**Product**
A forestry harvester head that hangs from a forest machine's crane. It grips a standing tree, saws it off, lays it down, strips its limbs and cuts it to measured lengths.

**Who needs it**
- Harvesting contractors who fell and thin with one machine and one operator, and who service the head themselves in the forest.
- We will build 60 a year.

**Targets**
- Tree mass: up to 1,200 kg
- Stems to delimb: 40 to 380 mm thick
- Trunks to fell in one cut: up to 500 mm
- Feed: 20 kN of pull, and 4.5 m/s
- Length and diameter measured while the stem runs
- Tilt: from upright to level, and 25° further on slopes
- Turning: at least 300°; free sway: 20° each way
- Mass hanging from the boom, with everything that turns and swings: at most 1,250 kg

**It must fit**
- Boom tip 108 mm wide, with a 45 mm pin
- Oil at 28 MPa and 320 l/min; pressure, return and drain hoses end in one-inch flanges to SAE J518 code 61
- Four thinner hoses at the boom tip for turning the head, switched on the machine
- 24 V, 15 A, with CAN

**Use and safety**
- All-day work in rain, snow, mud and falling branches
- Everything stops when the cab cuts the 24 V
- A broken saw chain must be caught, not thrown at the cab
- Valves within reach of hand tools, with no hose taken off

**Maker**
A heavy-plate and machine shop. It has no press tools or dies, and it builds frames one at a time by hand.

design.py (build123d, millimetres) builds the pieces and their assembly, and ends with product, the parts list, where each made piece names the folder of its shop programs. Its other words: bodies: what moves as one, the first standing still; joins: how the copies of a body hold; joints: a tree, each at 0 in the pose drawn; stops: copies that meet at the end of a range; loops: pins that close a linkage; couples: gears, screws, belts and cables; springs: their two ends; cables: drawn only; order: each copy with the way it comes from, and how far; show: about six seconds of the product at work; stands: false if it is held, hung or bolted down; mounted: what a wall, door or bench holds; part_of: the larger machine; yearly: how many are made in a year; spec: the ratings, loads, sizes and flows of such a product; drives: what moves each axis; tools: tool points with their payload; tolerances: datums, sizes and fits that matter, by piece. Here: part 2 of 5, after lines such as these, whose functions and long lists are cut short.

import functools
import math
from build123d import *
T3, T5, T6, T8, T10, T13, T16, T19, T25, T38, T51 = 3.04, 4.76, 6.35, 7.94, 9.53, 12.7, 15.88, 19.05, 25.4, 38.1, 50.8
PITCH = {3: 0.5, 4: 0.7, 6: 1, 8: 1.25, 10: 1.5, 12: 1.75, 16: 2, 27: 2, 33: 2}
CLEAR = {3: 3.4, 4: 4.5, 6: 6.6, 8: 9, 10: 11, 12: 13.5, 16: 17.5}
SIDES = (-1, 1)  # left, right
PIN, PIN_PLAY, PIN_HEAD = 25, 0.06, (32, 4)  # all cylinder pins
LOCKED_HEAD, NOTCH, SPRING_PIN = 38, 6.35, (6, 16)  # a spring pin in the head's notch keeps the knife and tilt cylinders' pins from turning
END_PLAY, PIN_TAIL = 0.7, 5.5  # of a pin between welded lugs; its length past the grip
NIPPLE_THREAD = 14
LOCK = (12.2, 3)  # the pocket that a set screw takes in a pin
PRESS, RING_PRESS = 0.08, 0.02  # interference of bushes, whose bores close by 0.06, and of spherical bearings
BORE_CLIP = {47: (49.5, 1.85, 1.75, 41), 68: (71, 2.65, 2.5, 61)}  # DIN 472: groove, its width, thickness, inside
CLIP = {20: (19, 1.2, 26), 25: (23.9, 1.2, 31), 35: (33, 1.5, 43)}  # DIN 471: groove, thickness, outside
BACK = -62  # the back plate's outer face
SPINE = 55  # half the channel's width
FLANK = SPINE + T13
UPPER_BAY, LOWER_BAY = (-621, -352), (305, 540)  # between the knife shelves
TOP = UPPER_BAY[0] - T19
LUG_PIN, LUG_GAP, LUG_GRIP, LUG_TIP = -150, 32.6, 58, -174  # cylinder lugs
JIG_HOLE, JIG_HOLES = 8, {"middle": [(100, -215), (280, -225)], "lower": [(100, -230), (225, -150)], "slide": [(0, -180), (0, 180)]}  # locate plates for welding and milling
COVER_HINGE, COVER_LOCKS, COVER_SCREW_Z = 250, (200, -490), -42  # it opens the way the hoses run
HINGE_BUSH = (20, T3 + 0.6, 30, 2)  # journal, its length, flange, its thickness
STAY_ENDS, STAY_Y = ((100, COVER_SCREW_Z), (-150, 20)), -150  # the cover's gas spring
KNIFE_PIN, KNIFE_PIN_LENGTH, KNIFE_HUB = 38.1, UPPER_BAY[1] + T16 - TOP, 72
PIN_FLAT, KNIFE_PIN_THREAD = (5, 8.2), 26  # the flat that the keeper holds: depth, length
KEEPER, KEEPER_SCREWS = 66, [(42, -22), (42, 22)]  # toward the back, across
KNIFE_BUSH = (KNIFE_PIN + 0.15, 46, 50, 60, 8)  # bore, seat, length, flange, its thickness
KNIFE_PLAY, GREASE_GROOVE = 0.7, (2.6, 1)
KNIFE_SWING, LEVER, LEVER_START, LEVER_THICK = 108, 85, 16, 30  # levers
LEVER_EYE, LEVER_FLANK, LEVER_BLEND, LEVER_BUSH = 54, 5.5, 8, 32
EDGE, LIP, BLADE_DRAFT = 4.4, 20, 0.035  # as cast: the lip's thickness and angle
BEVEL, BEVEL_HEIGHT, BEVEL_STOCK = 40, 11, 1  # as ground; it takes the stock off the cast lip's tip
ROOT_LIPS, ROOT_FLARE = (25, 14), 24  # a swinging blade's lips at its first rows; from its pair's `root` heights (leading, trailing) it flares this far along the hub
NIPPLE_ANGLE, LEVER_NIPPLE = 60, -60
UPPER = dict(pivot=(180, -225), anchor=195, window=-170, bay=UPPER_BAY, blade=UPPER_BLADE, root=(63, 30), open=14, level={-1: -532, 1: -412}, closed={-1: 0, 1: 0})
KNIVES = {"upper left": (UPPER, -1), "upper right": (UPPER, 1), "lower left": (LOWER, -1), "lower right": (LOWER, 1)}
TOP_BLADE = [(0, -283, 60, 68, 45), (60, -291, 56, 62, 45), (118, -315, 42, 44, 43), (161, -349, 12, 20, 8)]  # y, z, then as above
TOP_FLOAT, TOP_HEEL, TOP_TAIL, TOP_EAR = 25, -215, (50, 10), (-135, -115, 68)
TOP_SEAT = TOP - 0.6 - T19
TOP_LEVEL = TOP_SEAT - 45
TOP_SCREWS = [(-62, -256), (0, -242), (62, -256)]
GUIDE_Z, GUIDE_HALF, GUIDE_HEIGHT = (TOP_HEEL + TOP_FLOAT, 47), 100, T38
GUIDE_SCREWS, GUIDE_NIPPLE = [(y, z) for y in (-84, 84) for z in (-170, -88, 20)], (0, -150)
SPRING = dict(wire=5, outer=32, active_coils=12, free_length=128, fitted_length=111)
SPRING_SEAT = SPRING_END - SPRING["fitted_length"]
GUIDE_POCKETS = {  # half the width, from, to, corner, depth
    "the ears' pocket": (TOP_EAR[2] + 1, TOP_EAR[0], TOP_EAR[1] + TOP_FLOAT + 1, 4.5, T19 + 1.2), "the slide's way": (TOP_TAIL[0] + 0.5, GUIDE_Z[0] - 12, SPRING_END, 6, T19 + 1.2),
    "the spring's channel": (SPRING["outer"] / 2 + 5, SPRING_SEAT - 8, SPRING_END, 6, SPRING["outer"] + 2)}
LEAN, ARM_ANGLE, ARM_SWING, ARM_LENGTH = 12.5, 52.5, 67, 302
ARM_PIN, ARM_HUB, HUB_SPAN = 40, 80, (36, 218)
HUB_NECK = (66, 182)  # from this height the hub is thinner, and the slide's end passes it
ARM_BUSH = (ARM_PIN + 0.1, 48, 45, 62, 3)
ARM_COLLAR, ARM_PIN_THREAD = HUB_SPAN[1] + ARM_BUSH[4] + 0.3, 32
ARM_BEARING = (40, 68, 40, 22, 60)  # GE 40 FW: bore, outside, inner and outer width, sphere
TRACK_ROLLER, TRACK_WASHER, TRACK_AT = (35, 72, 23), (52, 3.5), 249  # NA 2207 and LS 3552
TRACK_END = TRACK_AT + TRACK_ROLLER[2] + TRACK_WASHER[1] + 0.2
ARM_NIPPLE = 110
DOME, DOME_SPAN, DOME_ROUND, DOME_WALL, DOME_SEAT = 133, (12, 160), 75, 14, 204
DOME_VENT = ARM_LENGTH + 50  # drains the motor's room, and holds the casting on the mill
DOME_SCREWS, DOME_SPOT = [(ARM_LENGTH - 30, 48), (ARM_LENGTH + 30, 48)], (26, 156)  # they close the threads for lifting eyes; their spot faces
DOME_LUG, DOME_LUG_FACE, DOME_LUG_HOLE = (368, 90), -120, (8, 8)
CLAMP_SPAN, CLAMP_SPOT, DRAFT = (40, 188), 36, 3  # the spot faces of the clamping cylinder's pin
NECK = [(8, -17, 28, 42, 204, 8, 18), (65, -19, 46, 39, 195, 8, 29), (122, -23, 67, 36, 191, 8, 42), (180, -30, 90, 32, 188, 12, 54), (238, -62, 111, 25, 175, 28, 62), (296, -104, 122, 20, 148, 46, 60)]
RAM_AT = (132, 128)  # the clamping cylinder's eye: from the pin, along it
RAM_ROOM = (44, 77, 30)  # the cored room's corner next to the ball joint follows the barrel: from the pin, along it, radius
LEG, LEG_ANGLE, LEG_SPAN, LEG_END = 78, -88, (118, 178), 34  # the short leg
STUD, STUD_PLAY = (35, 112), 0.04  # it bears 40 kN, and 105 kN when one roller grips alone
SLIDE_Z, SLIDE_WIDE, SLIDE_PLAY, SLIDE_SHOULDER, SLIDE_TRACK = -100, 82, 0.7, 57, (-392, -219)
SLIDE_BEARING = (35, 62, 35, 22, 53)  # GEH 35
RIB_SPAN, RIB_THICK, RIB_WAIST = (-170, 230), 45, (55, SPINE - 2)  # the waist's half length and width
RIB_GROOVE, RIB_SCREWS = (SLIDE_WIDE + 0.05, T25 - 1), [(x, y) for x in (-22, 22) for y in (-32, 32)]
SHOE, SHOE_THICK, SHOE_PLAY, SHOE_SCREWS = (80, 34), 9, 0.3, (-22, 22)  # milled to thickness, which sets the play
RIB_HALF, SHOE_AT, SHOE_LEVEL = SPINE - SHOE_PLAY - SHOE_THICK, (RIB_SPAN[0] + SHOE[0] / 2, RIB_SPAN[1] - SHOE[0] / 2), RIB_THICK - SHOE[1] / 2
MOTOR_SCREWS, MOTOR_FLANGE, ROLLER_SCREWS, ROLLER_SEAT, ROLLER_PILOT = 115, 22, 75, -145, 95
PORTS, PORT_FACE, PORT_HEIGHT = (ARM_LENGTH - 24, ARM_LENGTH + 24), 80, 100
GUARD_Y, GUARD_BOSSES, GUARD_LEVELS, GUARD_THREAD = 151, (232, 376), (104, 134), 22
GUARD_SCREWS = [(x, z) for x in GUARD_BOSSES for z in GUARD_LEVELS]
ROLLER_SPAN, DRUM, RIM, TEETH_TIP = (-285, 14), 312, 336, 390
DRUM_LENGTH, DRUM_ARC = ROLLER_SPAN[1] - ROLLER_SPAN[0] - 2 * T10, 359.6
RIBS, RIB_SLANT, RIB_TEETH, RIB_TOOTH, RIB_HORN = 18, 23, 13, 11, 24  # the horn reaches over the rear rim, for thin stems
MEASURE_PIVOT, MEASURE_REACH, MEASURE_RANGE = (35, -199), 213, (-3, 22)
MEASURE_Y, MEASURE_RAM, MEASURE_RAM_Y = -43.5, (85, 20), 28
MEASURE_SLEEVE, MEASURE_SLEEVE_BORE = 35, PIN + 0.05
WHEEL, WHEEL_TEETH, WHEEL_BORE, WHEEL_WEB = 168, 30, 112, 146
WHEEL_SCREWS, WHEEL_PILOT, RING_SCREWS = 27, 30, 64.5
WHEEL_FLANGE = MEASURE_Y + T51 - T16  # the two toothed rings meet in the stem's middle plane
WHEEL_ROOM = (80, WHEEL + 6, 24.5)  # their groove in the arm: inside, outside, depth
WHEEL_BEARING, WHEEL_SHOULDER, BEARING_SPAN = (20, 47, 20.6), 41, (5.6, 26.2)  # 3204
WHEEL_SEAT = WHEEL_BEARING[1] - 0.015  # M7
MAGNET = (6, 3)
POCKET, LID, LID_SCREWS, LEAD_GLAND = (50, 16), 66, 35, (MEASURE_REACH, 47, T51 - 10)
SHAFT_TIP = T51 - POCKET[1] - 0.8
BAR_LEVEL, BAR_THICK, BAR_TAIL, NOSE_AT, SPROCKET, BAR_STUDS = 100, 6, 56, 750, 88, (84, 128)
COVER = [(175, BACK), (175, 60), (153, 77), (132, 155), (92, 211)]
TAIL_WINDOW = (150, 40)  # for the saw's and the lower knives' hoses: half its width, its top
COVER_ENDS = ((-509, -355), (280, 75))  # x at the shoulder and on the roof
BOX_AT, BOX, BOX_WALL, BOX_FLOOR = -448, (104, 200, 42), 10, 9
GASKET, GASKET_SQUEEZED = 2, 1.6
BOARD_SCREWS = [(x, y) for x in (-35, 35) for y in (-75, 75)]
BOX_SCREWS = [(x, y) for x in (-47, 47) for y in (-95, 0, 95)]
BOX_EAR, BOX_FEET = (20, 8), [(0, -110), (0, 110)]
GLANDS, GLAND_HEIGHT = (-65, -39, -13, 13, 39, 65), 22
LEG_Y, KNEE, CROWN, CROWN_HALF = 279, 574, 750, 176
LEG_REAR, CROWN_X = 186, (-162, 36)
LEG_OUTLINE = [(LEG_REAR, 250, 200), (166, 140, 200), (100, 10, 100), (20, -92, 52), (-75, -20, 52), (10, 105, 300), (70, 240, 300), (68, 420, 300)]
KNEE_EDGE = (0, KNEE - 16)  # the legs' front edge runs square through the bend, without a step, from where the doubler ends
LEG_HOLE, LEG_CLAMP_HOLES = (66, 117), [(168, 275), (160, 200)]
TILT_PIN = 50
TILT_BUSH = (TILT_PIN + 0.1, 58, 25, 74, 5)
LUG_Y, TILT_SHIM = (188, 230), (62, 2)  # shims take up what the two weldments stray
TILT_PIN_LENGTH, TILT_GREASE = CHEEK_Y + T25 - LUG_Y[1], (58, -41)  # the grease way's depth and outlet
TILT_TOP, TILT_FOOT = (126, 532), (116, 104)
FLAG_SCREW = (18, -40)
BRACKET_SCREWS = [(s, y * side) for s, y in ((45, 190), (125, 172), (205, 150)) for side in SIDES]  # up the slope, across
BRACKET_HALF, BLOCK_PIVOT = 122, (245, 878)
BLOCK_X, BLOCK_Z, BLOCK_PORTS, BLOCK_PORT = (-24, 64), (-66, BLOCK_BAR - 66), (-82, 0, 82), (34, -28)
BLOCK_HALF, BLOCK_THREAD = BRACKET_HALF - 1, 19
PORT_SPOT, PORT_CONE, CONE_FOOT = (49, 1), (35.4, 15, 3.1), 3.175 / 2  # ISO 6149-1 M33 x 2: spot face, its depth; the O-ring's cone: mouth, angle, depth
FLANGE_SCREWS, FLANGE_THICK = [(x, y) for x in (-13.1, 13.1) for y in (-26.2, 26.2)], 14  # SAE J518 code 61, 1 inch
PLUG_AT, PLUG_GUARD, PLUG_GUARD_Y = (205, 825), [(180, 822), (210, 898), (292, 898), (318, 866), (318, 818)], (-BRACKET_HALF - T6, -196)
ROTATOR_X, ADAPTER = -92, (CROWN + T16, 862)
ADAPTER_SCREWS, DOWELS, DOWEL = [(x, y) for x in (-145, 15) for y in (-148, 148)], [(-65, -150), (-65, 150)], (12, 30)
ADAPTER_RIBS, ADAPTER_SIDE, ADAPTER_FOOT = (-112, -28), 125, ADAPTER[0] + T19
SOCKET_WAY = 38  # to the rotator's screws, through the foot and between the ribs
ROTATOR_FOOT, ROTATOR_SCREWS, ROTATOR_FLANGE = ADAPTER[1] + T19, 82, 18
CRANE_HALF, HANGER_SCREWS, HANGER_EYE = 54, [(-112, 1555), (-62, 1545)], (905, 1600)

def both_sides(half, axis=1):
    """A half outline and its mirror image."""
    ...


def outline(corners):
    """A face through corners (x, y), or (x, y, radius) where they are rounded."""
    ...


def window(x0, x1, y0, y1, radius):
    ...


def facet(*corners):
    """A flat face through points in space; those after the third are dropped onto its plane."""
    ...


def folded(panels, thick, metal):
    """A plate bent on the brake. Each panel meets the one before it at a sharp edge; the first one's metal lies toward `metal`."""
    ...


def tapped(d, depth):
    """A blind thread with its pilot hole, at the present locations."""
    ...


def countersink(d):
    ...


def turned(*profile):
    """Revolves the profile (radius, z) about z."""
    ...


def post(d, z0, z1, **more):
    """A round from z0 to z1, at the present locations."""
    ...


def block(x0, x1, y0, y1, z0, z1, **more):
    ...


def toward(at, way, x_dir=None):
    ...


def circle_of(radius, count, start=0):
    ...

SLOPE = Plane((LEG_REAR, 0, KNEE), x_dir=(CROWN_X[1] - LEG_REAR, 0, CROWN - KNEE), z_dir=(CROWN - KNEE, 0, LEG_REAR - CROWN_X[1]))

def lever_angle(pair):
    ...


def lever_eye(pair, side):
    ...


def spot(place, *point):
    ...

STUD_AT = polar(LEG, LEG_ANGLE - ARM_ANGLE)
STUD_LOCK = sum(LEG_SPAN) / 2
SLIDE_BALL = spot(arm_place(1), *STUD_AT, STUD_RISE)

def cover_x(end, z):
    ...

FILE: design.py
def make_cover_shell():
    corners = [[(cover_x(end, z), y, z) for end in (0, 1)] for y, z in both_sides(COVER, 0)]
    panels = [facet(a[0], a[1], b[1], b[0]) for a, b in zip(corners, corners[1:])]
    for k, side in ((0, 1), (-1, -1)):
        wall = Plane.XZ.offset(-side * COVER[0][0])
        holes = [((COVER_HINGE, COVER_SCREW_Z), HINGE_BUSH[0] + 0.4), *(((x, COVER_SCREW_Z), CLEAR[10]) for x in COVER_LOCKS), *[(STAY_ENDS[1], HINGE_BUSH[0] + 0.4)] * (side < 0)]
        heel = outline([(COVER_HINGE, BACK), (COVER_ENDS[1][0], COVER_SCREW_Z), (COVER_ENDS[1][0], BACK)])
        panels[k] -= [wall * window(-345, -215, BACK - 30, 46, 14), wall * heel, *(wall * Pos(*at) * Face(Wire.make_circle(d / 2)) for at, d in holes)]
    panels[4] -= Plane.XY.offset(COVER[-1][1]) * window(-325, -110, -76, 76, 15)
    with BuildPart() as shell:
        add(folded(panels, T3, (0, 1, 0)))
    return shell.part


def cover_end(end):
    edge = [(cover_x(end, z), y, z) for y, z in [(COVER[0][0], COVER_SCREW_Z if end else BACK + 0.5), COVER[1]]]
    edge += [(cover_x(end, z - 1.6), y - 1.2 * (z < 200), z - 1.6) for y, z in COVER[2:]]
    wall, slope = facet(*both_sides(edge[:2])), facet(*both_sides(edge[1:]))
    if end:
        wall -= Plane.YZ.offset(edge[0][0]) * window(-TAIL_WINDOW[0], TAIL_WINDOW[0], BACK - 30, TAIL_WINDOW[1], 15)
    with BuildPart() as plate:
        add(folded([wall, slope], T3, (2 * end - 1, 0, 0)))
    return plate.part


def make_cover_nose():
    return cover_end(0)


def make_cover_tail():
    return cover_end(1)


def make_hinge_bush():
    """A screw clamps it, and the cover or the gas spring's eye turns on it."""
    d, length, flange, thick = HINGE_BUSH
    return turned((5.25, 0), (d / 2, 0), (d / 2, length), (flange / 2, length), (flange / 2, length + thick), (5.25, length + thick))


def make_hose_hood():
    roof, half = COVER[-1][1] + T3, 84
    foot, peak, rear = (-342, roof), (-245, 288), (-118, roof)
    at = lambda p, side: (p[0], side * half, p[1])
    cheeks = [facet(at(foot, side), at(peak, side), at(rear, side)) for side in SIDES]
    with BuildPart() as hood:
        add(folded([cheeks[0], facet(at(foot, -1), at(foot, 1), at(peak, 1), at(peak, -1)), cheeks[1]], T3, (0, -1, 0)))
    return hood.part


# ---- tilt frame ----
def leg_skin(side):
    shoulder = Plane((0, LEG_Y, KNEE), x_dir=(1, 0, 0), z_dir=(0, KNEE - CROWN, CROWN_HALF - LEG_Y))
    length = math.hypot(CROWN - KNEE, LEG_Y - CROWN_HALF)
    with BuildSketch(Plane.XZ.offset(-LEG_Y)) as leg:
        add(outline([(LEG_REAR, KNEE), *LEG_OUTLINE, KNEE_EDGE, (KNEE_EDGE[0], KNEE)]))
        Circle(TILT_BUSH[1] / 2, mode=Mode.SUBTRACT)
        with Locations(TILT_TOP):
            Circle(PIN / 2, mode=Mode.SUBTRACT)
            with Locations((0, -LOCKED_HEAD / 2)):
                Circle(SPRING_PIN[0] / 2, mode=Mode.SUBTRACT)
        with Locations(LEG_HOLE):
            Circle(6.5, mode=Mode.SUBTRACT)
        with Locations(*LEG_CLAMP_HOLES):
            Circle(4, mode=Mode.SUBTRACT)
    with BuildSketch(shoulder) as slope:
        add(outline([(KNEE_EDGE[0], 0), (LEG_REAR, 0), (CROWN_X[1], length), (CROWN_X[0], length), (CROWN_X[0] + 6, length - 45, 12), (-105, length - 62, 40), (-52, 105, 60), (KNEE_EDGE[0], 38, 60)]))
        with Locations((-22, 110), *[(60, 134)] * (side < 0)):
            Circle(6.5, mode=Mode.SUBTRACT)
    with BuildPart() as skin:
        add(folded([leg.sketch, slope.sketch], T13, (0, -1, 0)))
        if side < 0:
            mirror(about=Plane.XZ, mode=Mode.REPLACE)
    return skin.part


def make_left_leg():
    return leg_skin(-1)


def make_right_leg():
    return leg_skin(1)


def make_leg_doubler():
    with BuildPart() as plate:
        with BuildSketch():
            add(outline([(LEG_REAR, KNEE_EDGE[1]), *LEG_OUTLINE, KNEE_EDGE]))
            Circle(TILT_BUSH[1] / 2, mode=Mode.SUBTRACT)
            with Locations(TILT_TOP):
                Circle(PIN / 2, mode=Mode.SUBTRACT)
            with Locations(LEG_HOLE):
                Circle(6.5, mode=Mode.SUBTRACT)
        extrude(amount=T13)
    return plate.part


def make_tilt_back():
    length = math.hypot(CROWN - KNEE, LEG_REAR - CROWN_X[1])
    with BuildSketch(Plane.YZ.offset(LEG_REAR + 0.2)) as lower:
        add(outline(both_sides([(LEG_Y - 2, KNEE), (LEG_Y - 2, 200), (245, 200, 8), (228, 250, 30), (178, 295, 60), (165, 475, 14)], 0)))
        with Locations((-154, 530), (154, 530)):
            Circle(6, mode=Mode.SUBTRACT)
        with Locations((-236, 280), (236, 280)):
            Circle(4, mode=Mode.SUBTRACT)
    with BuildSketch(Plane(SLOPE.origin + Vector(0.2, 0, 0), x_dir=SLOPE.x_dir, z_dir=SLOPE.z_dir)) as upper:
        add(outline(both_sides([(0, LEG_Y - 2), (length - 8, CROWN_HALF + 2)])))
        with Locations(*BRACKET_SCREWS):
            Circle(CLEAR[10] / 2, mode=Mode.SUBTRACT)
    with BuildPart() as plate:
        add(folded([lower.sketch, upper.sketch], T10, (1, 0, 0)))
    return plate.part


def make_crown():
    with BuildPart() as plate:
        with BuildSketch():
            add(window(CROWN_X[0] - 2, CROWN_X[1] + 2, -CROWN_HALF - 2, CROWN_HALF + 2, 6))
            with Locations(*ADAPTER_SCREWS):
                Circle(CLEAR[16] / 2, mode=Mode.SUBTRACT)
            with Locations(*DOWELS):
                Circle(DOWEL[0] / 2, mode=Mode.SUBTRACT)
        extrude(amount=T16)
    return plate.part


def make_ram_lug():
    with BuildPart() as lug:
        with BuildSketch():
            add(outline([(LEG_REAR + 0.2, KNEE - 14), (TILT_TOP[0] - 28, KNEE - 14, 24), (TILT_TOP[0] - 28, TILT_TOP[1] - 24, 24), (LEG_REAR + 0.2, TILT_TOP[1] - 24)]))
            with Locations(TILT_TOP):
                Circle(PIN / 2, mode=Mode.SUBTRACT)
        extrude(amount=T16)
    return lug.part


def make_hose_eye():
    with BuildPart() as eye:
        with BuildSketch():
            add(outline(both_sides([(19, 0), (13, 30, 12)], 0)))
            with Locations((0, 16)):
                Circle(6, mode=Mode.SUBTRACT)
        extrude(amount=T8)
    return eye.part


def make_pin_flag():
    with BuildPart() as flag:
        with BuildSketch():
            Circle(33)
            with Locations(FLAG_SCREW):
                Circle(17)
            make_hull()
            Circle(40.5 / 2, mode=Mode.SUBTRACT)
            with Locations(FLAG_SCREW):
                Circle(CLEAR[10] / 2, mode=Mode.SUBTRACT)
        extrude(amount=T8)
    return flag.part


def make_bracket_foot():
    with BuildPart() as foot:
        with BuildSketch():
            add(outline(both_sides([(22, 214, 14), (226, 168, 14)])))
            add(window(60, 190, -85, 85, 25), mode=Mode.SUBTRACT)
            with Locations(*BRACKET_SCREWS):
                Circle(CLEAR[10] / 2, mode=Mode.SUBTRACT)
        extrude(amount=T6)
    return foot.part


def on_slope(s):
    p = SLOPE.from_local_coords((s, 0, T10 + T6)) + Vector(0.2, 0, 0)
    return p.X, p.Z


BRACKET_WEB, BRACKET_ROOF = [(268, 636), (236, 786)], [on_slope(218), (140, 784), (205, 862)]


def make_hose_bracket():
    x, z = BLOCK_PIVOT
    cheeks = []
    for side in SIDES:
        with BuildSketch(Plane.XZ.offset(-side * BRACKET_HALF)) as cheek:
            add(outline([*BRACKET_WEB, (218, 790), (226, 812, 8), (x + 38, z - 14, 26), (x + 8, z + 48, 26), (BRACKET_ROOF[2][0] - 6, BRACKET_ROOF[2][1] + 6), (136, 792, 30), (52, 764), on_slope(220), on_slope(28)]))
            with Locations(BLOCK_PIVOT):
                Circle(PIN / 2, mode=Mode.SUBTRACT)
            if side < 0:
                with Locations(PLUG_AT):
                    Circle(16.4 / 2, mode=Mode.SUBTRACT)
        cheeks.append(cheek.sketch)
    web = facet(*both_sides([(x, BRACKET_HALF, z) for x, z in BRACKET_WEB]))
    web -= Plane(web.center(), x_dir=(0, 1, 0), z_dir=web.normal_at()) * SlotOverall(110, 12)
    with BuildPart() as bracket:
        add(folded([cheeks[0], web, cheeks[1]], T6, (0, -1, 0)))
    return bracket.part


def make_bracket_roof():
    corners = [[(x, side * (BRACKET_HALF - 0.2), z + 0.5) for side in SIDES] for x, z in BRACKET_ROOF]
    with BuildPart() as roof:
        add(folded([facet(a[0], a[1], b[1], b[0]) for a, b in zip(corners, corners[1:])], T5, (0, 0, 1)))
    return roof.part


def make_plug_guard():
    corners = [[(x, y, z) for y in PLUG_GUARD_Y] for x, z in PLUG_GUARD]
    with BuildPart() as guard:
        add(folded([facet(a[0], a[1], b[1], b[0]) for a, b in zip(corners, corners[1:])], T3, (-1, 0, 0)))
    return guard.part


def make_plug_guard_side():
    with BuildPart() as side:
        extrude(outline([(x + 2 * math.copysign(1, x - 250), z + 2 * (z > 850), 7) for x, z in PLUG_GUARD]), T3)
    return side.part


def port_cone():
    """The seat of a port's O-ring, under z = 0."""
    mouth, angle, depth = PORT_CONE
    floor = depth + CONE_FOOT * (1 - math.sin(math.radians(angle)))
    return turned((0, 0), (mouth / 2, 0), (mouth / 2 - floor * math.tan(math.radians(angle)), -floor, CONE_FOOT), (0, -floor))


def make_hose_block():
    """Pressure, drain and return each turn a corner in it: from a flange to SAE J518 to a port M33 x 2 to ISO 6149-1."""
    (x, z), (spot_face, sunk) = BLOCK_PORT, PORT_SPOT
    bore = lambda d, depth: turned((0, 0), (d / 2, 0), (d / 2, -depth), (0, -depth - 0.3 * d))
    flange_way, port_way, cone = bore(25, BLOCK_X[1] - x + 12.5), bore(25, z - BLOCK_Z[0] - sunk), port_cone()
    with BuildPart() as body:
        block(*BLOCK_X, -BLOCK_HALF, BLOCK_HALF, *BLOCK_Z)
        with Locations(Plane.XZ):
            Hole(PIN / 2)
        for y in BLOCK_PORTS:
            with Locations(toward((BLOCK_X[1], y, z), (1, 0, 0), (0, 0, -1))):
                add(flange_way, mode=Mode.SUBTRACT)
                with Locations(*FLANGE_SCREWS):
                    tapped(10, 19)
            with Locations(toward((x, y, BLOCK_Z[0] + sunk), (0, 0, -1))):
                post(spot_face, 0, sunk, mode=Mode.SUBTRACT)
                post(33, -BLOCK_THREAD, 0, mode=Mode.SUBTRACT)
                post(33 - PITCH[33], -BLOCK_THREAD - 2 * PITCH[33], 0, mode=Mode.SUBTRACT)
                add([cone, port_way], mode=Mode.SUBTRACT)
    return body.part


def make_adapter_foot():
    with BuildPart() as plate:
        with BuildSketch():
            add(window(CROWN_X[0] - 6, CROWN_X[1] + 2, -168, 168, 14))
            for d, places in ((16, ADAPTER_SCREWS), (DOWEL[0], DOWELS), (SOCKET_WAY, [(ROTATOR_X + x, y) for x, y in circle_of(ROTATOR_SCREWS, 6)])):
                with Locations(*places):
                    Circle(d / 2, mode=Mode.SUBTRACT)
        extrude(amount=T19)
    return plate.part


def make_adapter_rib():
    top, inner = ADAPTER[1], SOCKET_WAY / 2 + 5
    with BuildPart() as rib:
        with BuildSketch():
            add(outline([(inner, ADAPTER_FOOT), (160, ADAPTER_FOOT), (164, 800, 4), (218, 802, 8), (218, top + 8, 8), (150, top + 8, 4), (146, top), (inner, top), (inner, 842), (60, 842, 16), (60, 800, 16), (inner, 800)]))
            with Locations((190, 836)):
                SlotOverall(40, 20, rotation=90, mode=Mode.SUBTRACT)
        extrude(amount=T19)
    return rib.part


def make_adapter_block():
    """Stands three times along each side, before, between and behind the ribs."""
    length = ADAPTER_RIBS[1] - ADAPTER_RIBS[0] - T19
    with BuildPart() as plate:
        with BuildSketch():
            add(window(0, length, 0, ADAPTER[1] - ADAPTER_FOOT, 0))
            with Locations((length / 2, 44)):
                Circle(13, mode=Mode.SUBTRACT)
        extrude(amount=T25)
    return plate.part


def make_adapter_top():
    with BuildPart() as plate:
        with BuildSketch():
            add(outline(both_sides([(-108, 60, 30), (-45, 143, 14), (88, 143, 14), (108, 60, 30)])))
            Circle(40, mode=Mode.SUBTRACT)
            with Locations(*circle_of(ROTATOR_SCREWS, 6)):
                Circle(CLEAR[16] / 2, mode=Mode.SUBTRACT)
        extrude(amount=T19)
    return plate.part


def make_hanger_arm():
    x, z = HANGER_EYE
    with BuildPart() as arm:
        with BuildSketch():
            add(outline([(-150, 1512, 12), (-20, 1504, 100), (150, 1452, 30), (230, 1490, 60), (510, 1462, 200), (x + 40, z - 22, 24), (x + 24, z + 36, 24), (500, 1530, 200), (160, 1556, 200), (-140, 1600, 14)]))
            with Locations(*HANGER_SCREWS):
                Circle(CLEAR[16] / 2, mode=Mode.SUBTRACT)
            with Locations(HANGER_EYE):
                Circle(PIN / 2, mode=Mode.SUBTRACT)
            with Locations((540, 1505), (600, 1518), (660, 1533)):
                Circle(8, mode=Mode.SUBTRACT)
        extrude(amount=T10)
    return arm.part


def make_hanger_brace():
    corners = [[(x, side * CRANE_HALF, z) for side in SIDES] for x, z in ((150, 1475), (215, 1385), (450, 1350), (520, 1495))]
    with BuildPart() as brace:
        add(folded([facet(a[0], a[1], b[1], b[0]) for a, b in zip(corners, corners[1:])], T6, (0, 0, -1)))
    return brace.part


# ---- knives ----
def blade_planes(rows, hand):
    """Across a blade at its rows (x, y, thickness, lead, trail): x points away from the stem, to the hand's side of the way."""
    points = [Vector(r[0], r[1]) for r in rows]
    ways = [sum(((b - a).normalized() for a, b in zip(points[max(k - 1, 0):k + 1], points[max(k - 1, 0) + 1:k + 2])), Vector()) for k in range(len(rows))]
    return [Plane(point, x_dir=(-hand * way.Y, hand * way.X, 0), z_dir=way * hand) for point, way in zip(points, ways)]


def blade(rows, hand, lips=()):
    """As it is cast; the leading lip points to -z. At the first rows both lips are as thick as `lips`."""
    sections = []
    for plane, (_, _, thick, lead, trail), edge in zip(blade_planes(rows, hand), rows, [*lips, *[EDGE] * len(rows)]):
        rib, tip, tail = 0.55 * trail, BLADE_DRAFT * lead, BLADE_DRAFT * trail
        shoulder = min(rib, 0.42 * lead)
        lip = 0.84 * (lead - shoulder)
        corners = [(0, 0), (tip, -lead), (tip + edge, 0.5 - lead), (tip + edge + lip * math.tan(math.radians(LIP)), lip - lead), (0.92 * thick, -shoulder), (thick, 0), (0.92 * thick, rib), (tail + edge, trail - 0.5), (tail, trail)]
        sections.append(plane * Wire.make_polygon(corners))
    return Solid.make_loft(sections)


def bevel(rows, hand, run_out=()):
    """What the grinder takes off the lip to make the cutting edge; at the first rows the wheel stands off by `run_out`."""
    sections, slope = [], math.tan(math.radians(BEVEL))
    for k, (plane, (*_, lead, _)) in enumerate(zip(blade_planes(rows, hand), rows)):
        x, y = BLADE_DRAFT * (lead - BEVEL_STOCK) + sum(run_out[k:k + 1]), BEVEL_STOCK - lead
        corners = [(x - 3 * slope, y - 3), (x + BEVEL_HEIGHT * slope, y - 3), (x + BEVEL_HEIGHT * slope, y + BEVEL_HEIGHT)]
        sections.append(plane.offset(0.1 * hand * ((k == len(rows) - 1) - (k == 0))) * Wire.make_polygon(corners))
    return Solid.make_loft(sections)


def hub_span(pair, side):
    gap = KNIFE_BUSH[4] + KNIFE_PLAY
    return pair["bay"][0] + gap - pair["level"][side], pair["bay"][1] - gap - pair["level"][side]


def pin_start(pair):
    return TOP if pair is UPPER else LOWER_BAY[0] - T25


def hub_radius(z):
    """A hub has draft from the blade's parting to both its ends."""
    return KNIFE_HUB / 2 + 2 - abs(z) * math.tan(math.radians(1.2))


def hub_nipple(pair, side):
    """Halfway between the pair's blades, on the hub's outer side."""
    z = sum(pair["level"].values()) / 2 - pair["level"][side]
    x, y = polar(hub_radius(z), NIPPLE_ANGLE)
    return toward((side * x, y, z), (side * x, y, 0))


def lever_bush_place(pair, side):
    """Its x, and the bush's slit, point to the lever's nipple."""
    x, y = polar(1, lever_angle(pair) + LEVER_NIPPLE)
    return toward((*lever_eye(pair, side), 0), (0, 0, 1), (side * x, y, 0))


def lever_nipple(pair, side):
    return lever_bush_place(pair, side) * toward((LEVER_EYE / 2, 0, 0), (1, 0, 0))


def knife_lever():
    """Along x; it widens to the hub and blends into it."""
    flank, root, half = math.radians(LEVER_FLANK), hub_radius(0), LEVER_THICK / 2
    apex = LEVER + LEVER_EYE / 2 / math.sin(flank)
    blend = turned(*both_sides([(0, half + 12), (root - 2, half + 12), (root + 0.5, half, LEVER_BLEND), (apex, half)]))
    with BuildPart() as lever:
        with BuildSketch():
            add(outline([(0, -apex * math.tan(flank)), (apex, 0, LEVER_EYE / 2), (0, apex * math.tan(flank))]))
        extrude(amount=half + 10, taper=DRAFT, both=True)
        add(blend, mode=Mode.INTERSECT)
    return lever.part


def blade_rows(name):
    pair, side = KNIVES[name]
    chord = Rot(0, 0, pair["open"] - 90)
    return [(side * (p := spot(chord, a, b, 0)).X, p.Y, *rest) for a, b, *rest in pair["blade"]]


def root_blend(name):
    """Trims the blade's root to its heights, from which it flares into the hub as far as the hub reaches."""
    pair, side = KNIVES[name]
    (lead, trail), ends, reach = pair["root"], hub_span(pair, side), 2 * pair["blade"][-1][0]
    halves = []
    for z, end in zip((-lead, trail), ends):
        rise = math.copysign(min(ROOT_FLARE, abs(end - z) - 1), z)
        halves.append([(0, z + rise), (hub_radius(z + rise) - 2, z + rise), (hub_radius(z) + 1, z, abs(rise) - 1), (reach, z)])
    return turned(*halves[0], *halves[1][::-1])


@functools.cache
def knife_casting(name):
    """Blade and lever."""
    pair, side = KNIVES[name]
    lever = toward((0, 0, 0), (0, 0, 1), (*lever_eye(pair, side), 0)) * knife_lever()
    blend = root_blend(name)
    with BuildPart() as casting:
        add(blade(blade_rows(name), side, ROOT_LIPS))
        add(blend, mode=Mode.INTERSECT)
        add(lever)
    return casting.part


def knife_bevel(name):
    """It runs out at the blade's second row, where the wheel clears the hub."""
    rows, side = blade_rows(name), KNIVES[name][1]
    return bevel(rows, side, (ROOT_LIPS[0] + 16, ROOT_LIPS[1] + 3)).split(blade_planes(rows, side)[1], Keep.TOP if side > 0 else Keep.BOTTOM)


def knife_hub(name, stock=0):
    z0, z1 = hub_span(*KNIVES[name])
    return turned((0, z0 - stock), *((hub_radius(z), z) for z in (z0 - stock, 0, z1 + stock)), (0, z1 + stock))


def knife(name):
    """The hub's bore holds the grease, whose only way out is through the two bushes."""
    pair, side = KNIVES[name]
    hub, casting, ground = knife_hub(name), knife_casting(name), knife_bevel(name)
    with BuildPart() as part:
        add(hub)
        add(casting)
        add(ground, mode=Mode.SUBTRACT)
        Hole(KNIFE_BUSH[1] / 2)
        with Locations(lever_eye(pair, side)):
            Hole(LEVER_BUSH / 2)
        with Locations(hub_nipple(pair, side), lever_nipple(pair, side)):
            post(8, -20, 3, mode=Mode.SUBTRACT)
    return part.part


def make_upper_left_knife():
    return knife("upper left")


def make_upper_right_knife():
    return knife("upper right")


def make_lower_left_knife():
    return knife("lower left")


def make_lower_right_knife():
    return knife("lower right")


def make_knife_pin():
    """It stands still in the shelves. The end with the flat lies under z = 0."""
    deep, long = PIN_FLAT
    with BuildPart() as pin:
        post(KNIFE_PIN, -long, KNIFE_PIN_LENGTH)
        block(KNIFE_PIN / 2 - deep, KNIFE_PIN, -KNIFE_PIN, KNIFE_PIN, -long, 0, mode=Mode.SUBTRACT)
        with Locations(toward((0, 0, -long), (0, 0, -1))):
            tapped(16, KNIFE_PIN_THREAD)
    return pin.part


def make_pin_keeper():
    """Its hole takes the pin's flat; the washer on the pin's end lies over it."""
    (back, aside), r = KEEPER_SCREWS[1], KNIFE_PIN / 2 + 0.2
    hole = Circle(r) & window(-KEEPER, r - PIN_FLAT[0], -KEEPER, KEEPER, 0)
    with BuildPart() as keeper:
        with BuildSketch():
            add(outline(both_sides([(-KEEPER / 2, KEEPER / 2, KEEPER / 2 - 2), (back + 13, aside + 13, 12)])))
            add(hole, mode=Mode.SUBTRACT)
            with Locations(*KEEPER_SCREWS):
                Circle(CLEAR[10] / 2, mode=Mode.SUBTRACT)
        extrude(amount=T8)
    return keeper.part


def bush(bore, seat, length, flange, thick):
    """Flanged; the flange lies under z = 0."""
    r, s = bore / 2, (seat + PRESS) / 2
    return turned((r, -thick + 0.5), (r + 0.5, -thick), (flange / 2, -thick), (flange / 2, 0), (s, 0), (s, length - 1), (s - 0.5, length), (r + 0.5, length), (r, length - 0.5))


def make_knife_bush():
    """Its flange takes the knife's thrust, and its groove spreads the grease."""
    (bore, _, length, *_), (wide, deep), plain = KNIFE_BUSH, GREASE_GROOVE, bush(*KNIFE_BUSH)
    with BuildPart() as part:
        add(plain)
        post(bore + 2 * deep, (length - wide) / 2, (length + wide) / 2, mode=Mode.SUBTRACT)
    return part.part


def make_arm_bush():
    return bush(*ARM_BUSH)


def make_tilt_bush():
    return bush(*TILT_BUSH)


TOP_ROWS = both_sides(TOP_BLADE[::-1], 0)


@functools.cache
def top_knife_casting(stock=0):
    half = TOP_LEVEL - TOP_SEAT
    with BuildPart() as casting:
        add(blade(TOP_ROWS, -1))
        with BuildSketch():
            add(outline(both_sides([(92, -284, 8), (84, TOP_HEEL - 1, 14)], 0)))
        extrude(amount=-half + stock, taper=1.5)
        with BuildSketch():
            add(outline(both_sides([(92, -284, 8), (84, TOP_HEEL - 1, 14)], 0)))
        extrude(amount=-6, taper=30)
    return casting.part


def make_top_knife():
    casting = top_knife_casting()
    with BuildPart() as part:
        add(casting)
        add(bevel(TOP_ROWS, -1), mode=Mode.SUBTRACT)
        with Locations(*[(y, z, TOP_SEAT - TOP_LEVEL) for y, z in TOP_SCREWS]):
            tapped(12, 24)
    return part.part


def make_top_slide():
    """Its tail is guided over more than a wing of the knife is long, so that it does not cock."""
    (z0, z1, ear), (tail, end) = TOP_EAR, TOP_TAIL
    notch = SPRING["outer"] / 2 + 1
    with BuildPart() as plate:
        with BuildSketch():
            add(outline(both_sides([(0, -280), (60, -287, 150), (124, -312, 8), (112, TOP_HEEL, 14), (tail, TOP_HEEL), (tail, z0), (ear, z0, 4), (ear, z1, 8), (tail, z1), (tail, end, 8), (notch, end, 3), (notch, SPRING_SEAT)], 0)))
        extrude(amount=T19)
        with Locations(*[(y, z, T19) for y, z in TOP_SCREWS]):
            CounterSinkHole(CLEAR[12] / 2, countersink(12) / 2, counter_sink_angle=90)
    return plate.part


def make_top_guide():
    """Its pocket holds the slide's ears between two stops, and its channel the spring."""
    with BuildPart() as guide:
        block(-GUIDE_HALF, GUIDE_HALF, *GUIDE_Z, -GUIDE_HEIGHT, 0)
        for half, z0, z1, radius, depth in GUIDE_POCKETS.values():
            extrude(window(-half, half, z0, z1, radius), -depth, mode=Mode.SUBTRACT)
        with Locations(*GUIDE_SCREWS):
            Hole(CLEAR[12] / 2)
        with Locations(GUIDE_NIPPLE):
            Hole(8 / 2)
    return guide.part


def make_top_spring():
    with BuildPart() as spring:
        post(SPRING["outer"], 0, SPRING["fitted_length"])
        Hole(SPRING["outer"] / 2 - SPRING["wire"])
    return spring.part


# ---- roller arms ----
def dome(wall, foot):
    """The motor housing's outside, or with a wall its inside."""
    top = DOME_SPAN[1] - wall
    return Pos(ARM_LENGTH, 0) * turned((0, foot), (DOME - wall, foot), (DOME - wall, top - 4, DOME_ROUND - wall), (0, top + 1))


def motor_room(seat, foot):
    """The cored room for the motor, behind a rim that takes its screws."""
    top, r = DOME_SPAN[1] - DOME_WALL, DOME - DOME_WALL
    return Pos(ARM_LENGTH, 0) * turned((0, foot), (seat / 2, foot), (seat / 2, 50), (r, 66, 10), (r, top - 4, DOME_ROUND - DOME_WALL), (0, top + 1))


def neck(wall=0):
    """Its sections have draft to both sides of the parting; with a wall it is the room inside, open to the inner side."""
    sections, slope = [], math.tan(math.radians(DRAFT))
    for x, y0, y1, z0, z1, inner, outer in NECK:
        y0, y1, z0, z1, outer = y0 - 8 * wall, y1 - wall, max(z0, 4 * wall), z1 - wall, max(outer - wall, 6)
        corners = [(y0, z0 - slope * y0, inner), (0, z0), (y1, z0 + slope * y1, outer / 2), (y1, z1 - slope * y1, outer), (0, z1), (y0, z1 + slope * y0, inner)]
        sections.append((Plane.YZ.offset(x) * outline(corners)).outer_wire())
    return Solid.make_loft(sections)


def neck_room():
    """Cored: the clamping cylinder's eye lies in it between two lugs."""
    (x, z), (start, floor, _) = RAM_AT, RAM_ROOM
    with BuildPart() as room:
        with BuildSketch(Plane.XZ.offset(60)):
            add(outline([RAM_ROOM, (x - 24, floor, 12), (x - 24, z - 19, 6), (x + 34, z - 19, 12), (x + 34, z + 19, 12), (x - 24, z + 19, 6), (x - 24, 168, 10), (start, 168, 12)]))
        extrude(amount=-90)
        block(56, 240, 26, 130, 0, 200)
        add(neck(DOME_WALL), mode=Mode.INTERSECT)
    return room.part


@functools.cache
def arm_casting(stock=0):
    """The right arm as it is cast, without its cores: the mould parts in the plane of its two axes."""
    stud, cone = Vector(STUD_AT), stock / 3
    (z0, z1), (thin, step) = HUB_SPAN, HUB_NECK
    hub = turned((0, z0 - stock - cone), (ARM_HUB / 2, z0 - stock), (ARM_HUB / 2, step), (thin / 2, step + 5), (thin / 2, z1 + stock), (0, z1 + stock + cone))
    housing, body = dome(0, DOME_SPAN[0]), neck()
    leg_plan = Solid.extrude(Pos(0, 0, 100) * outline([(0, 0), (stud.X - LEG_END - 2, 0), (stud.X - LEG_END + 1, stud.Y - LEG_END, 24), (stud.X + 24, stud.Y - LEG_END, 20), (-8, -30)]), (0, 0, 100))
    leg_side = Solid.extrude(Plane.YZ.offset(-100) * outline([(0, LEG_SPAN[0] - 2), (0, LEG_SPAN[1] + 2), (-88, LEG_SPAN[1]), (-88, LEG_SPAN[0])]), (110, 0, 0))
    with BuildPart() as casting:
        add([body, hub, housing, leg_plan & leg_side])
        with BuildSketch(Plane.XZ):
            with Locations(*[(x, sum(GUARD_LEVELS) / 2) for x in GUARD_BOSSES]):
                SlotOverall(68, 38, rotation=90)
        extrude(amount=-GUARD_Y, taper=1.2)
        with BuildSketch(Plane.XZ):
            with Locations(DOME_LUG):
                Circle(18)
        extrude(amount=-DOME_LUG_FACE, taper=1.2)
    return casting.part


def hose_window():
    with BuildPart() as cut:
        with BuildSketch(Plane.XZ.offset(-70)):
            add(window(PORTS[0] - 24, PORTS[1] + 24, PORT_HEIGHT - 24, PORT_HEIGHT + 70, 18))
        extrude(amount=-90, taper=-DRAFT)
    return cut.part

def roller_arm(side):
    casting, rooms = arm_casting(), [motor_room(DOME_SEAT, 0), hose_window(), neck_room()]
    with BuildPart() as arm:
        add(casting)
        add(rooms, mode=Mode.SUBTRACT)
        Hole(ARM_BUSH[1] / 2)
        with Locations((RAM_AT[0], 0)):
            Hole(PIN / 2)
            post(CLAMP_SPOT, CLAMP_SPAN[1], CLAMP_SPAN[1] + 12, mode=Mode.SUBTRACT)
            post(CLAMP_SPOT, CLAMP_SPAN[0] - 12, CLAMP_SPAN[0], mode=Mode.SUBTRACT)
        with Locations(STUD_AT):
            Hole(STUD[0] / 2)
        with Locations(toward((STUD_AT[0], STUD_AT[1] - LEG_END, STUD_LOCK), (0, -1, 0))):
            post(12, -LEG_END + 8, 2, mode=Mode.SUBTRACT)
        with Locations(toward((0, ARM_HUB / 2, ARM_NIPPLE), (0, 1, 0))):
            post(8, -22, 2, mode=Mode.SUBTRACT)
        with Locations((DOME_VENT, 0)):
            Hole(JIG_HOLE / 2)
        with Locations(*[(x, y, DOME_SPOT[1]) for x, y in DOME_SCREWS]):
            post(DOME_SPOT[0], 0, 20, mode=Mode.SUBTRACT)
            Hole(12 / 2, 20)
        with Locations(toward((DOME_LUG[0], DOME_LUG_FACE, DOME_LUG[1]), (0, -1, 0))):
            Hole(DOME_LUG_HOLE[0] / 2, DOME_LUG_HOLE[1])
        with Locations(*[toward((ARM_LENGTH + x, y, DOME_SPAN[0]), (0, 0, -1)) for x, y in circle_of(MOTOR_SCREWS, 8, 22.5)]):
            tapped(12, 24)
        with Locations(*[toward((x, GUARD_Y, z), (0, 1, 0)) for x, z in GUARD_SCREWS]):
            tapped(12, GUARD_THREAD)
        if side < 0:
            mirror(about=Plane.XZ, mode=Mode.REPLACE)
    return arm.part


def make_left_arm():
    return roller_arm(-1)


def make_right_arm():
    return roller_arm(1)


def motor_guard(side):
    at = lambda x, z: (x, GUARD_Y, z)
    with BuildSketch(Plane.XZ.offset(-GUARD_Y)) as shield:
        add(outline([(172, 292, 8), (205, 304, 8), (345, 250), (412, 150), (404, 72), (250, 72), (212, 84, 10), (208, 190, 60)]))
        with Locations(*GUARD_SCREWS):
            Circle(CLEAR[12] / 2, mode=Mode.SUBTRACT)
    wing = facet(at(345, 250), at(412, 150), (428, 80, 110), (380, 42, 178), (350, 108, 232))
    skirt = facet(at(404, 72), at(250, 72), (272, 137, 24), (352, 137, 24))
    with BuildPart() as guard:
        add(folded([wing, shield.sketch, skirt], T8, (1, 0, 0)))
        if side < 0:
            mirror(about=Plane.XZ, mode=Mode.REPLACE)
    return guard.part


def make_left_guard():
    return motor_guard(-1)


def make_right_guard():
    return motor_guard(1)


def make_arm_pin():
    r, journal, (groove, clip, _) = (ARM_PIN - PIN_PLAY) / 2, TRACK_ROLLER[0] / 2, CLIP[TRACK_ROLLER[0]]
    start, collar, end = -ARM_BEARING[2] / 2, ARM_COLLAR, TRACK_END
    with BuildPart() as pin:
        add(turned((0, start), (r - 1, start), (r, start + 1), (r, collar), (27, collar), (27, TRACK_AT), (journal - 0.02, TRACK_AT), (journal - 0.02, end + 0.1), (groove / 2, end + 0.1), (groove / 2, end + clip + 0.2),
                   (journal - 0.02, end + clip + 0.2), (journal - 0.02, end + 4), (journal - 1, end + 5), (0, end + 5)))
        with Locations(toward((0, 0, start), (0, 0, -1))):
            tapped(16, ARM_PIN_THREAD)
    return pin.part


def make_arm_spacer():
    with BuildPart() as spacer:
        post(48, 0, HUB_SPAN[0] - ARM_BUSH[4] - ARM_BEARING[2] / 2)
        Hole(ARM_PIN / 2 + 0.1)
    return spacer.part


def make_pin_washer():
    with BuildPart() as washer:
        post(46, 0, T8)
        Hole(CLEAR[16] / 2)
    return washer.part


def make_leg_stud():
    r, length = (STUD[0] - STUD_PLAY) / 2, STUD[1]
    with BuildPart() as stud:
        add(turned((0, 0), (r - 1, 0), (r, 1), (r, length - 1), (r - 1, length), (0, length)))
        with Locations(toward((0, -r, STUD_LOCK - LEG_SPAN[0]), (0, -1, 0))):
            Hole(LOCK[0] / 2, LOCK[1])
    return stud.part


def slide_plate(wide):
    with BuildPart() as plate:
        with BuildSketch():
            SlotCenterToCenter(2 * SLIDE_BALL.Y, wide, rotation=90)
            for d, places in ((SLIDE_SHOULDER, [(0, side * SLIDE_BALL.Y) for side in SIDES]), (12, RIB_SCREWS), (JIG_HOLE, JIG_HOLES["slide"])):
                with Locations(*places):
                    Circle(d / 2, mode=Mode.SUBTRACT)
        extrude(amount=T25)
    return plate.part


SLIDE_NIPPLES = [toward((-SLIDE_WIDE / 2, side * SLIDE_BALL.Y, T25 - SLIDE_BEARING[3] / 2), (-1, 0, 0)) for side in SIDES]


def make_slide():
    """Keeps the short legs a fixed distance apart: the arms move in step, and their pins lean as they open. The grip presses its bearings onto their shoulders.
    Grease passes through the bearings' grooves and holes to their spheres and to the studs."""
    plate = slide_plate(SLIDE_WIDE)
    with BuildPart() as slide:
        add(plate)
        with Locations(*[(0, side * SLIDE_BALL.Y, T25) for side in SIDES]):
            Hole((SLIDE_BEARING[1] - RING_PRESS) / 2, SLIDE_BEARING[3])
        with Locations(*SLIDE_NIPPLES):
            post(8, -SLIDE_WIDE / 2, 1, mode=Mode.SUBTRACT)
    return slide.part


SHOES = [toward((x, side * RIB_HALF, SHOE_LEVEL), (0, side, 0), (1, 0, 0)) for x in SHOE_AT for side in SIDES]


def rib_plan():
    (x0, x1), (waist, half) = RIB_SPAN, RIB_WAIST
    return outline(both_sides([(x0, RIB_HALF, 3), (-waist - 22, RIB_HALF, 20), (-waist, half, 10), (waist, half, 10), (waist + 22, RIB_HALF, 20), (x1, RIB_HALF, 3)]))


def make_slide_rib():
    """Runs in the spine's channel on four shoes, whose milled thickness sets the play; its groove holds the slide square."""
    wide, deep = RIB_GROOVE
    with BuildPart() as rib:
        extrude(rib_plan(), RIB_THICK)
        block(-wide / 2, wide / 2, -SPINE, SPINE, RIB_THICK - deep, RIB_THICK, mode=Mode.SUBTRACT)
        with Locations(*[toward((x, y, 0), (0, 0, -1)) for x, y in RIB_SCREWS]):
            CounterSinkHole(CLEAR[12] / 2, countersink(12) / 2, counter_sink_angle=90)
        with Locations(*[place * Pos(x, 0) for place in SHOES for x in SHOE_SCREWS]):
            tapped(8, 15)
    return rib.part


def make_rib_shoe():
    with BuildPart() as shoe:
        with BuildSketch():
            RectangleRounded(*SHOE, 3)
        extrude(amount=SHOE_THICK)
        with Locations(*[(x, 0, SHOE_THICK) for x in SHOE_SCREWS]):
            CounterSinkHole(CLEAR[8] / 2, countersink(8) / 2, counter_sink_angle=90)
    return shoe.part


def make_drum():
    with BuildPart() as drum:
        with BuildSketch(Plane.XZ):
            add(outline([(DRUM / 2 - T6, 0), (DRUM / 2, 0), (DRUM / 2, DRUM_LENGTH), (DRUM / 2 - T6, DRUM_LENGTH)]))
        revolve(axis=Axis.Z, revolution_arc=DRUM_ARC)
    return drum.part


def make_front_rim():
    with BuildPart() as rim:
        post(RIM, 0, T10)
        Hole(126)
    return rim.part


def make_rear_rim():
    with BuildPart() as rim:
        post(RIM, 0, T10)
        Hole(141)
    return rim.part


def make_roller_disc():
    """It goes in while the rolled drum still gapes. A jig holds it square, and the drum is drawn round onto it as its seam is closed and welded."""
    with BuildPart() as disc:
        post(DRUM - 2 * T6 - 0.4, 0, T13)
        Hole(ROLLER_PILOT / 2)
        with Locations(*circle_of(ROLLER_SCREWS, 8)):
            Hole(CLEAR[16] / 2)
    return disc.part


def make_roller_rib():
    """Stands on the drum at a slant: x runs along it toward the arm, y away from the roller's axis."""
    sine, cosine = math.sin(math.radians(RIB_SLANT)), math.cos(math.radians(RIB_SLANT))
    half = (DRUM_LENGTH / 2 - T8 / 2 * sine) / cosine - 0.3
    height = lambda radius, x, off=0: math.sqrt(radius**2 - max(0, abs(x) * sine - off) ** 2)
    end, teeth = half + RIB_HORN, []
    step = (end + half - 2) / (RIB_TEETH - 0.5)
    for k in range(RIB_TEETH):
        x = end - 2 - k * step
        tip = height(TEETH_TIP / 2, x)
        teeth += [(x + step / 2 - 2, tip - RIB_TOOTH), (x + 2, tip), (x - 2, tip), (x - step / 2 + 2, tip - RIB_TOOTH)]
    foot, rim = (height(d / 2, half, T8 / 2 * cosine) + 0.15 for d in (DRUM, RIM))
    with BuildPart() as rib:
        with BuildSketch():
            with BuildLine():
                ThreePointArc((-half, foot), (0, DRUM / 2 + 0.55), (half, foot))
                Polyline((half, foot), (half, rim), (end, rim), *teeth[1:-1], (-half, teeth[-1][1]), (-half, foot))
            make_face()
        extrude(amount=T8)
    return rib.part


# ---- pins ----
def headed_pin(grip, head=PIN_HEAD[0]):
    """The head lies under z = 0; a circlip's groove follows the grip."""
    r, (groove, clip, _), thick, z, end = (PIN - PIN_PLAY) / 2, CLIP[PIN], PIN_HEAD[1], grip + END_PLAY, grip + PIN_TAIL
    return turned((0, -thick), (head / 2 - 1, -thick), (head / 2, 1 - thick), (head / 2, 0), (r, 0), (r, z), (groove / 2, z), (groove / 2, z + clip + 0.1), (r, z + clip + 0.1), (r, end - 1), (r - 1, end), (0, end))


def locked_pin(grip):
    """The notch in its head lies toward +x."""
    plain = headed_pin(grip, LOCKED_HEAD)
    with BuildPart() as pin:
        add(plain)
        with Locations((LOCKED_HEAD / 2, 0)):
            Hole(NOTCH / 2)
    return pin.part


TILT_GRIP, SPINE_GRIP, CLAMP_GRIP, BLOCK_GRIP, HANGER_GRIP = LEG_Y - LUG_Y[0], 2 * FLANK, CLAMP_SPAN[1] - CLAMP_SPAN[0], 2 * (BRACKET_HALF + T6), 2 * (CRANE_HALF + T10)


def make_cylinder_pin():
    return locked_pin(LUG_GRIP)


def make_leg_pin():
    return locked_pin(TILT_GRIP)


def make_spine_pin():
    return headed_pin(SPINE_GRIP)


def make_clamp_pin():
    return headed_pin(CLAMP_GRIP)


def make_block_pin():
    return headed_pin(BLOCK_GRIP)


def make_hanger_pin():
    return headed_pin(HANGER_GRIP)


def make_tilt_pin():
    r, length = (TILT_PIN - PIN_PLAY) / 2, TILT_PIN_LENGTH
    with BuildPart() as pin:
        add(turned((0, -length), (r - 1, -length), (r, 1 - length), (r, 0), (20, 0), (20, 11), (19, 12), (0, 12)))
        with Locations((0, 0, 12)):
            Hole(8 / 2, NIPPLE_THREAD)
            Hole(6.8 / 2, TILT_GREASE[0])
        with Locations(toward((0, 0, TILT_GREASE[1]), (1, 0, 0))):
            post(4, 0, TILT_PIN, mode=Mode.SUBTRACT)  # grease way
    return pin.part


# ---- measuring unit ----
def measuring_arm_plan():
    return outline([(-30, -29, 28), (MEASURE_REACH + 46, -47, 44), (MEASURE_REACH + 46, LEAD_GLAND[1], 36), (MEASURE_RAM[0], LEAD_GLAND[1], 60), (-30, 27, 26)])


def make_measuring_arm():
    """z = 0 is its face toward the wheel's web; the encoder's pocket opens to the other side. The bearing lies between a shoulder and a circlip."""
    (inside, outside, deep), (front, back), (groove, wide, *_) = WHEEL_ROOM, BEARING_SPAN, BORE_CLIP[WHEEL_BEARING[1]]
    room = ring(outside, inside, 0, deep)
    with BuildPart() as arm:
        extrude(measuring_arm_plan(), T51)
        Hole(MEASURE_SLEEVE / 2)
        with Locations(MEASURE_RAM):
            Hole(20 / 2)
        with Locations((MEASURE_REACH, 0)):
            add(room, mode=Mode.SUBTRACT)
            Hole(WHEEL_SHOULDER / 2)
            post(WHEEL_SEAT, 0, back, mode=Mode.SUBTRACT)
            post(groove, front - wide, front, mode=Mode.SUBTRACT)
            post(POCKET[0], T51 - POCKET[1], T51, mode=Mode.SUBTRACT)
            with Locations(*[(x, y, T51) for x, y in circle_of(LID_SCREWS, 4, 45)]):
                tapped(4, 10)
        with Locations(toward(LEAD_GLAND, (0, 1, 0))):
            Hole(12 / 2, 11)
            Hole(10.5 / 2, 26)
    return arm.part


def pocket_cover(thick):
    with BuildPart() as cover:
        with BuildSketch():
            RectangleRounded(LID, LID, 8)
            with Locations(*circle_of(LID_SCREWS, 4, 45), *circle_of(12, 2)):
                Circle(CLEAR[4] / 2, mode=Mode.SUBTRACT)
        extrude(amount=thick)
    return cover.part


def make_lid_gasket():
    return pocket_cover(GASKET)


def make_encoder_lid():
    return pocket_cover(T3)


def make_measuring_sleeve():
    r, s, length = MEASURE_SLEEVE_BORE / 2, (MEASURE_SLEEVE + PRESS) / 2, 2 * SPINE - 1
    return turned((r, 0.5), (r + 0.5, 0), (s - 0.5, 0), (s, 1), (s, length - 1), (s - 0.5, length), (r + 0.5, length), (r, length - 0.5))


RAM_STUD_GRIP = MEASURE_RAM_Y + 10.3 - MEASURE_Y - T51


def make_ram_stud():
    """Its collar lies on the measuring arm at z = 0; circlips hold the arm and the cylinder's eye."""
    (groove, clip, _), r, collar = CLIP[20], 9.97, RAM_STUD_GRIP - 20.6
    end = lambda z, out: [(r, z + out * 0.2), (groove / 2, z + out * 0.2), (groove / 2, z + out * (clip + 0.3)), (r, z + out * (clip + 0.3)), (r, z + out * 3.5), (r - 1, z + out * 4.5), (0, z + out * 4.5)]
    return turned(*end(-T51 - 0.5, -1)[::-1], (r, 0), (14, 0), (14, collar), (r, collar), *end(RAM_STUD_GRIP, 1))


def make_wheel_shaft():
    """Of austenitic steel, which does not short the magnet in its tip."""
    (groove, clip, _), (front, back), r, pilot = CLIP[20], BEARING_SPAN, WHEEL_BEARING[0] / 2, WHEEL_PILOT / 2 - 0.2
    with BuildPart() as shaft:
        add(turned((0, WHEEL_FLANGE - 7), (pilot - 0.8, WHEEL_FLANGE - 7), (pilot, WHEEL_FLANGE - 6), (pilot, WHEEL_FLANGE), (37, WHEEL_FLANGE), (37, -1), (13, -1), (13, front), (r, front), (r, back + 0.1),
                   (groove / 2, back + 0.1), (groove / 2, back + clip + 0.2), (r, back + clip + 0.2), (r, SHAFT_TIP - 1), (r - 1, SHAFT_TIP), (0, SHAFT_TIP)))
        with Locations(*circle_of(WHEEL_SCREWS, 4)):
            Hole(6 / 2)
        with Locations((0, 0, SHAFT_TIP)):
            Hole((MAGNET[0] + 0.1) / 2, MAGNET[1])
    return shaft.part


def make_wheel_web():
    with BuildPart() as web:
        post(WHEEL_WEB, 0, T6)
        Hole(WHEEL_PILOT / 2)
        with Locations(*circle_of(WHEEL_SCREWS, 4), *circle_of(RING_SCREWS, 6)):
            Hole(CLEAR[6] / 2)
    return web.part


def make_measuring_wheel():
    """One of the wheel's two toothed rings. The second is turned by 30 degrees: its threads take the screws, and its teeth stand between the first one's."""
    step = 360 / WHEEL_TEETH
    with BuildPart() as wheel:
        with BuildSketch():
            add(outline([p for k in range(WHEEL_TEETH) for p in (polar(WHEEL / 2, step * k - 0.6), polar(WHEEL / 2, step * k + 0.6), (*polar(WHEEL / 2 - 11, step * (k + 0.5)), 3))]))
            Circle(WHEEL_BORE / 2, mode=Mode.SUBTRACT)
            for d, start in ((CLEAR[6], 0), (6, 30)):
                with Locations(*circle_of(RING_SCREWS, 6, start)):
                    Circle(d / 2, mode=Mode.SUBTRACT)
        extrude(amount=T16)
    return wheel.part


# ---- saw ----
def make_bar_clamp():
    with BuildPart() as clamp:
        with BuildSketch():
            add(window(BAR_STUDS[0] - 18, BAR_STUDS[1] + 18, -38, 38, 14))
            with Locations(*[(x, 0) for x in BAR_STUDS]):
                Circle(CLEAR[12] / 2, mode=Mode.SUBTRACT)
        extrude(amount=T10)
    return clamp.part


def make_chain_catcher():
    """Its recess centres it on the motor's shaft."""
    return turned((4.5, 4), (12.5, 4), (12.5, 0), (21, 0), (21, 18), (44, 18), (44, 24), (43, 25), (4.5, 25))


# ---- electronics ----
def make_electronics_box():
    (long, wide, high), (ear, ear_thick) = BOX, BOX_EAR
    with BuildPart() as box:
        block(-long / 2, long / 2, -wide / 2 - ear, wide / 2 + ear, 0, high)
        for side in SIDES:
            block(-long / 2, long / 2, *sorted((side * wide / 2, side * (wide / 2 + ear))), ear_thick, high, mode=Mode.SUBTRACT)
        with BuildSketch(Plane.XY.offset(BOX_FLOOR)):
            RectangleRounded(long - 2 * BOX_WALL, wide - 2 * BOX_WALL, 7)
        extrude(amount=high, mode=Mode.SUBTRACT)
        with Locations(*BOX_FEET):
            Hole(CLEAR[8] / 2)
        with Locations(*[(x, y, high) for x, y in BOX_SCREWS]):
            tapped(4, 12)
        with Locations(*[(x, y, BOX_FLOOR) for x, y in BOARD_SCREWS]):
            tapped(3, 5)
        with Locations(*[toward((long / 2, y, GLAND_HEIGHT), (1, 0, 0)) for y in GLANDS]):
            Hole(16 / 2, BOX_WALL + 1)
    return box.part


def box_cover(thick, hollow):
    with BuildPart() as cover:
        with BuildSketch():
            RectangleRounded(*BOX[:2], 3)
            if hollow:
                RectangleRounded(BOX[0] - 2 * BOX_WALL, BOX[1] - 2 * BOX_WALL, 7, mode=Mode.SUBTRACT)
            with Locations(*BOX_SCREWS):
                Circle(CLEAR[4] / 2, mode=Mode.SUBTRACT)
        extrude(amount=thick)
    return cover.part


def make_box_gasket():
    return box_cover(GASKET, True)


def make_box_lid():
    return box_cover(T3, False)
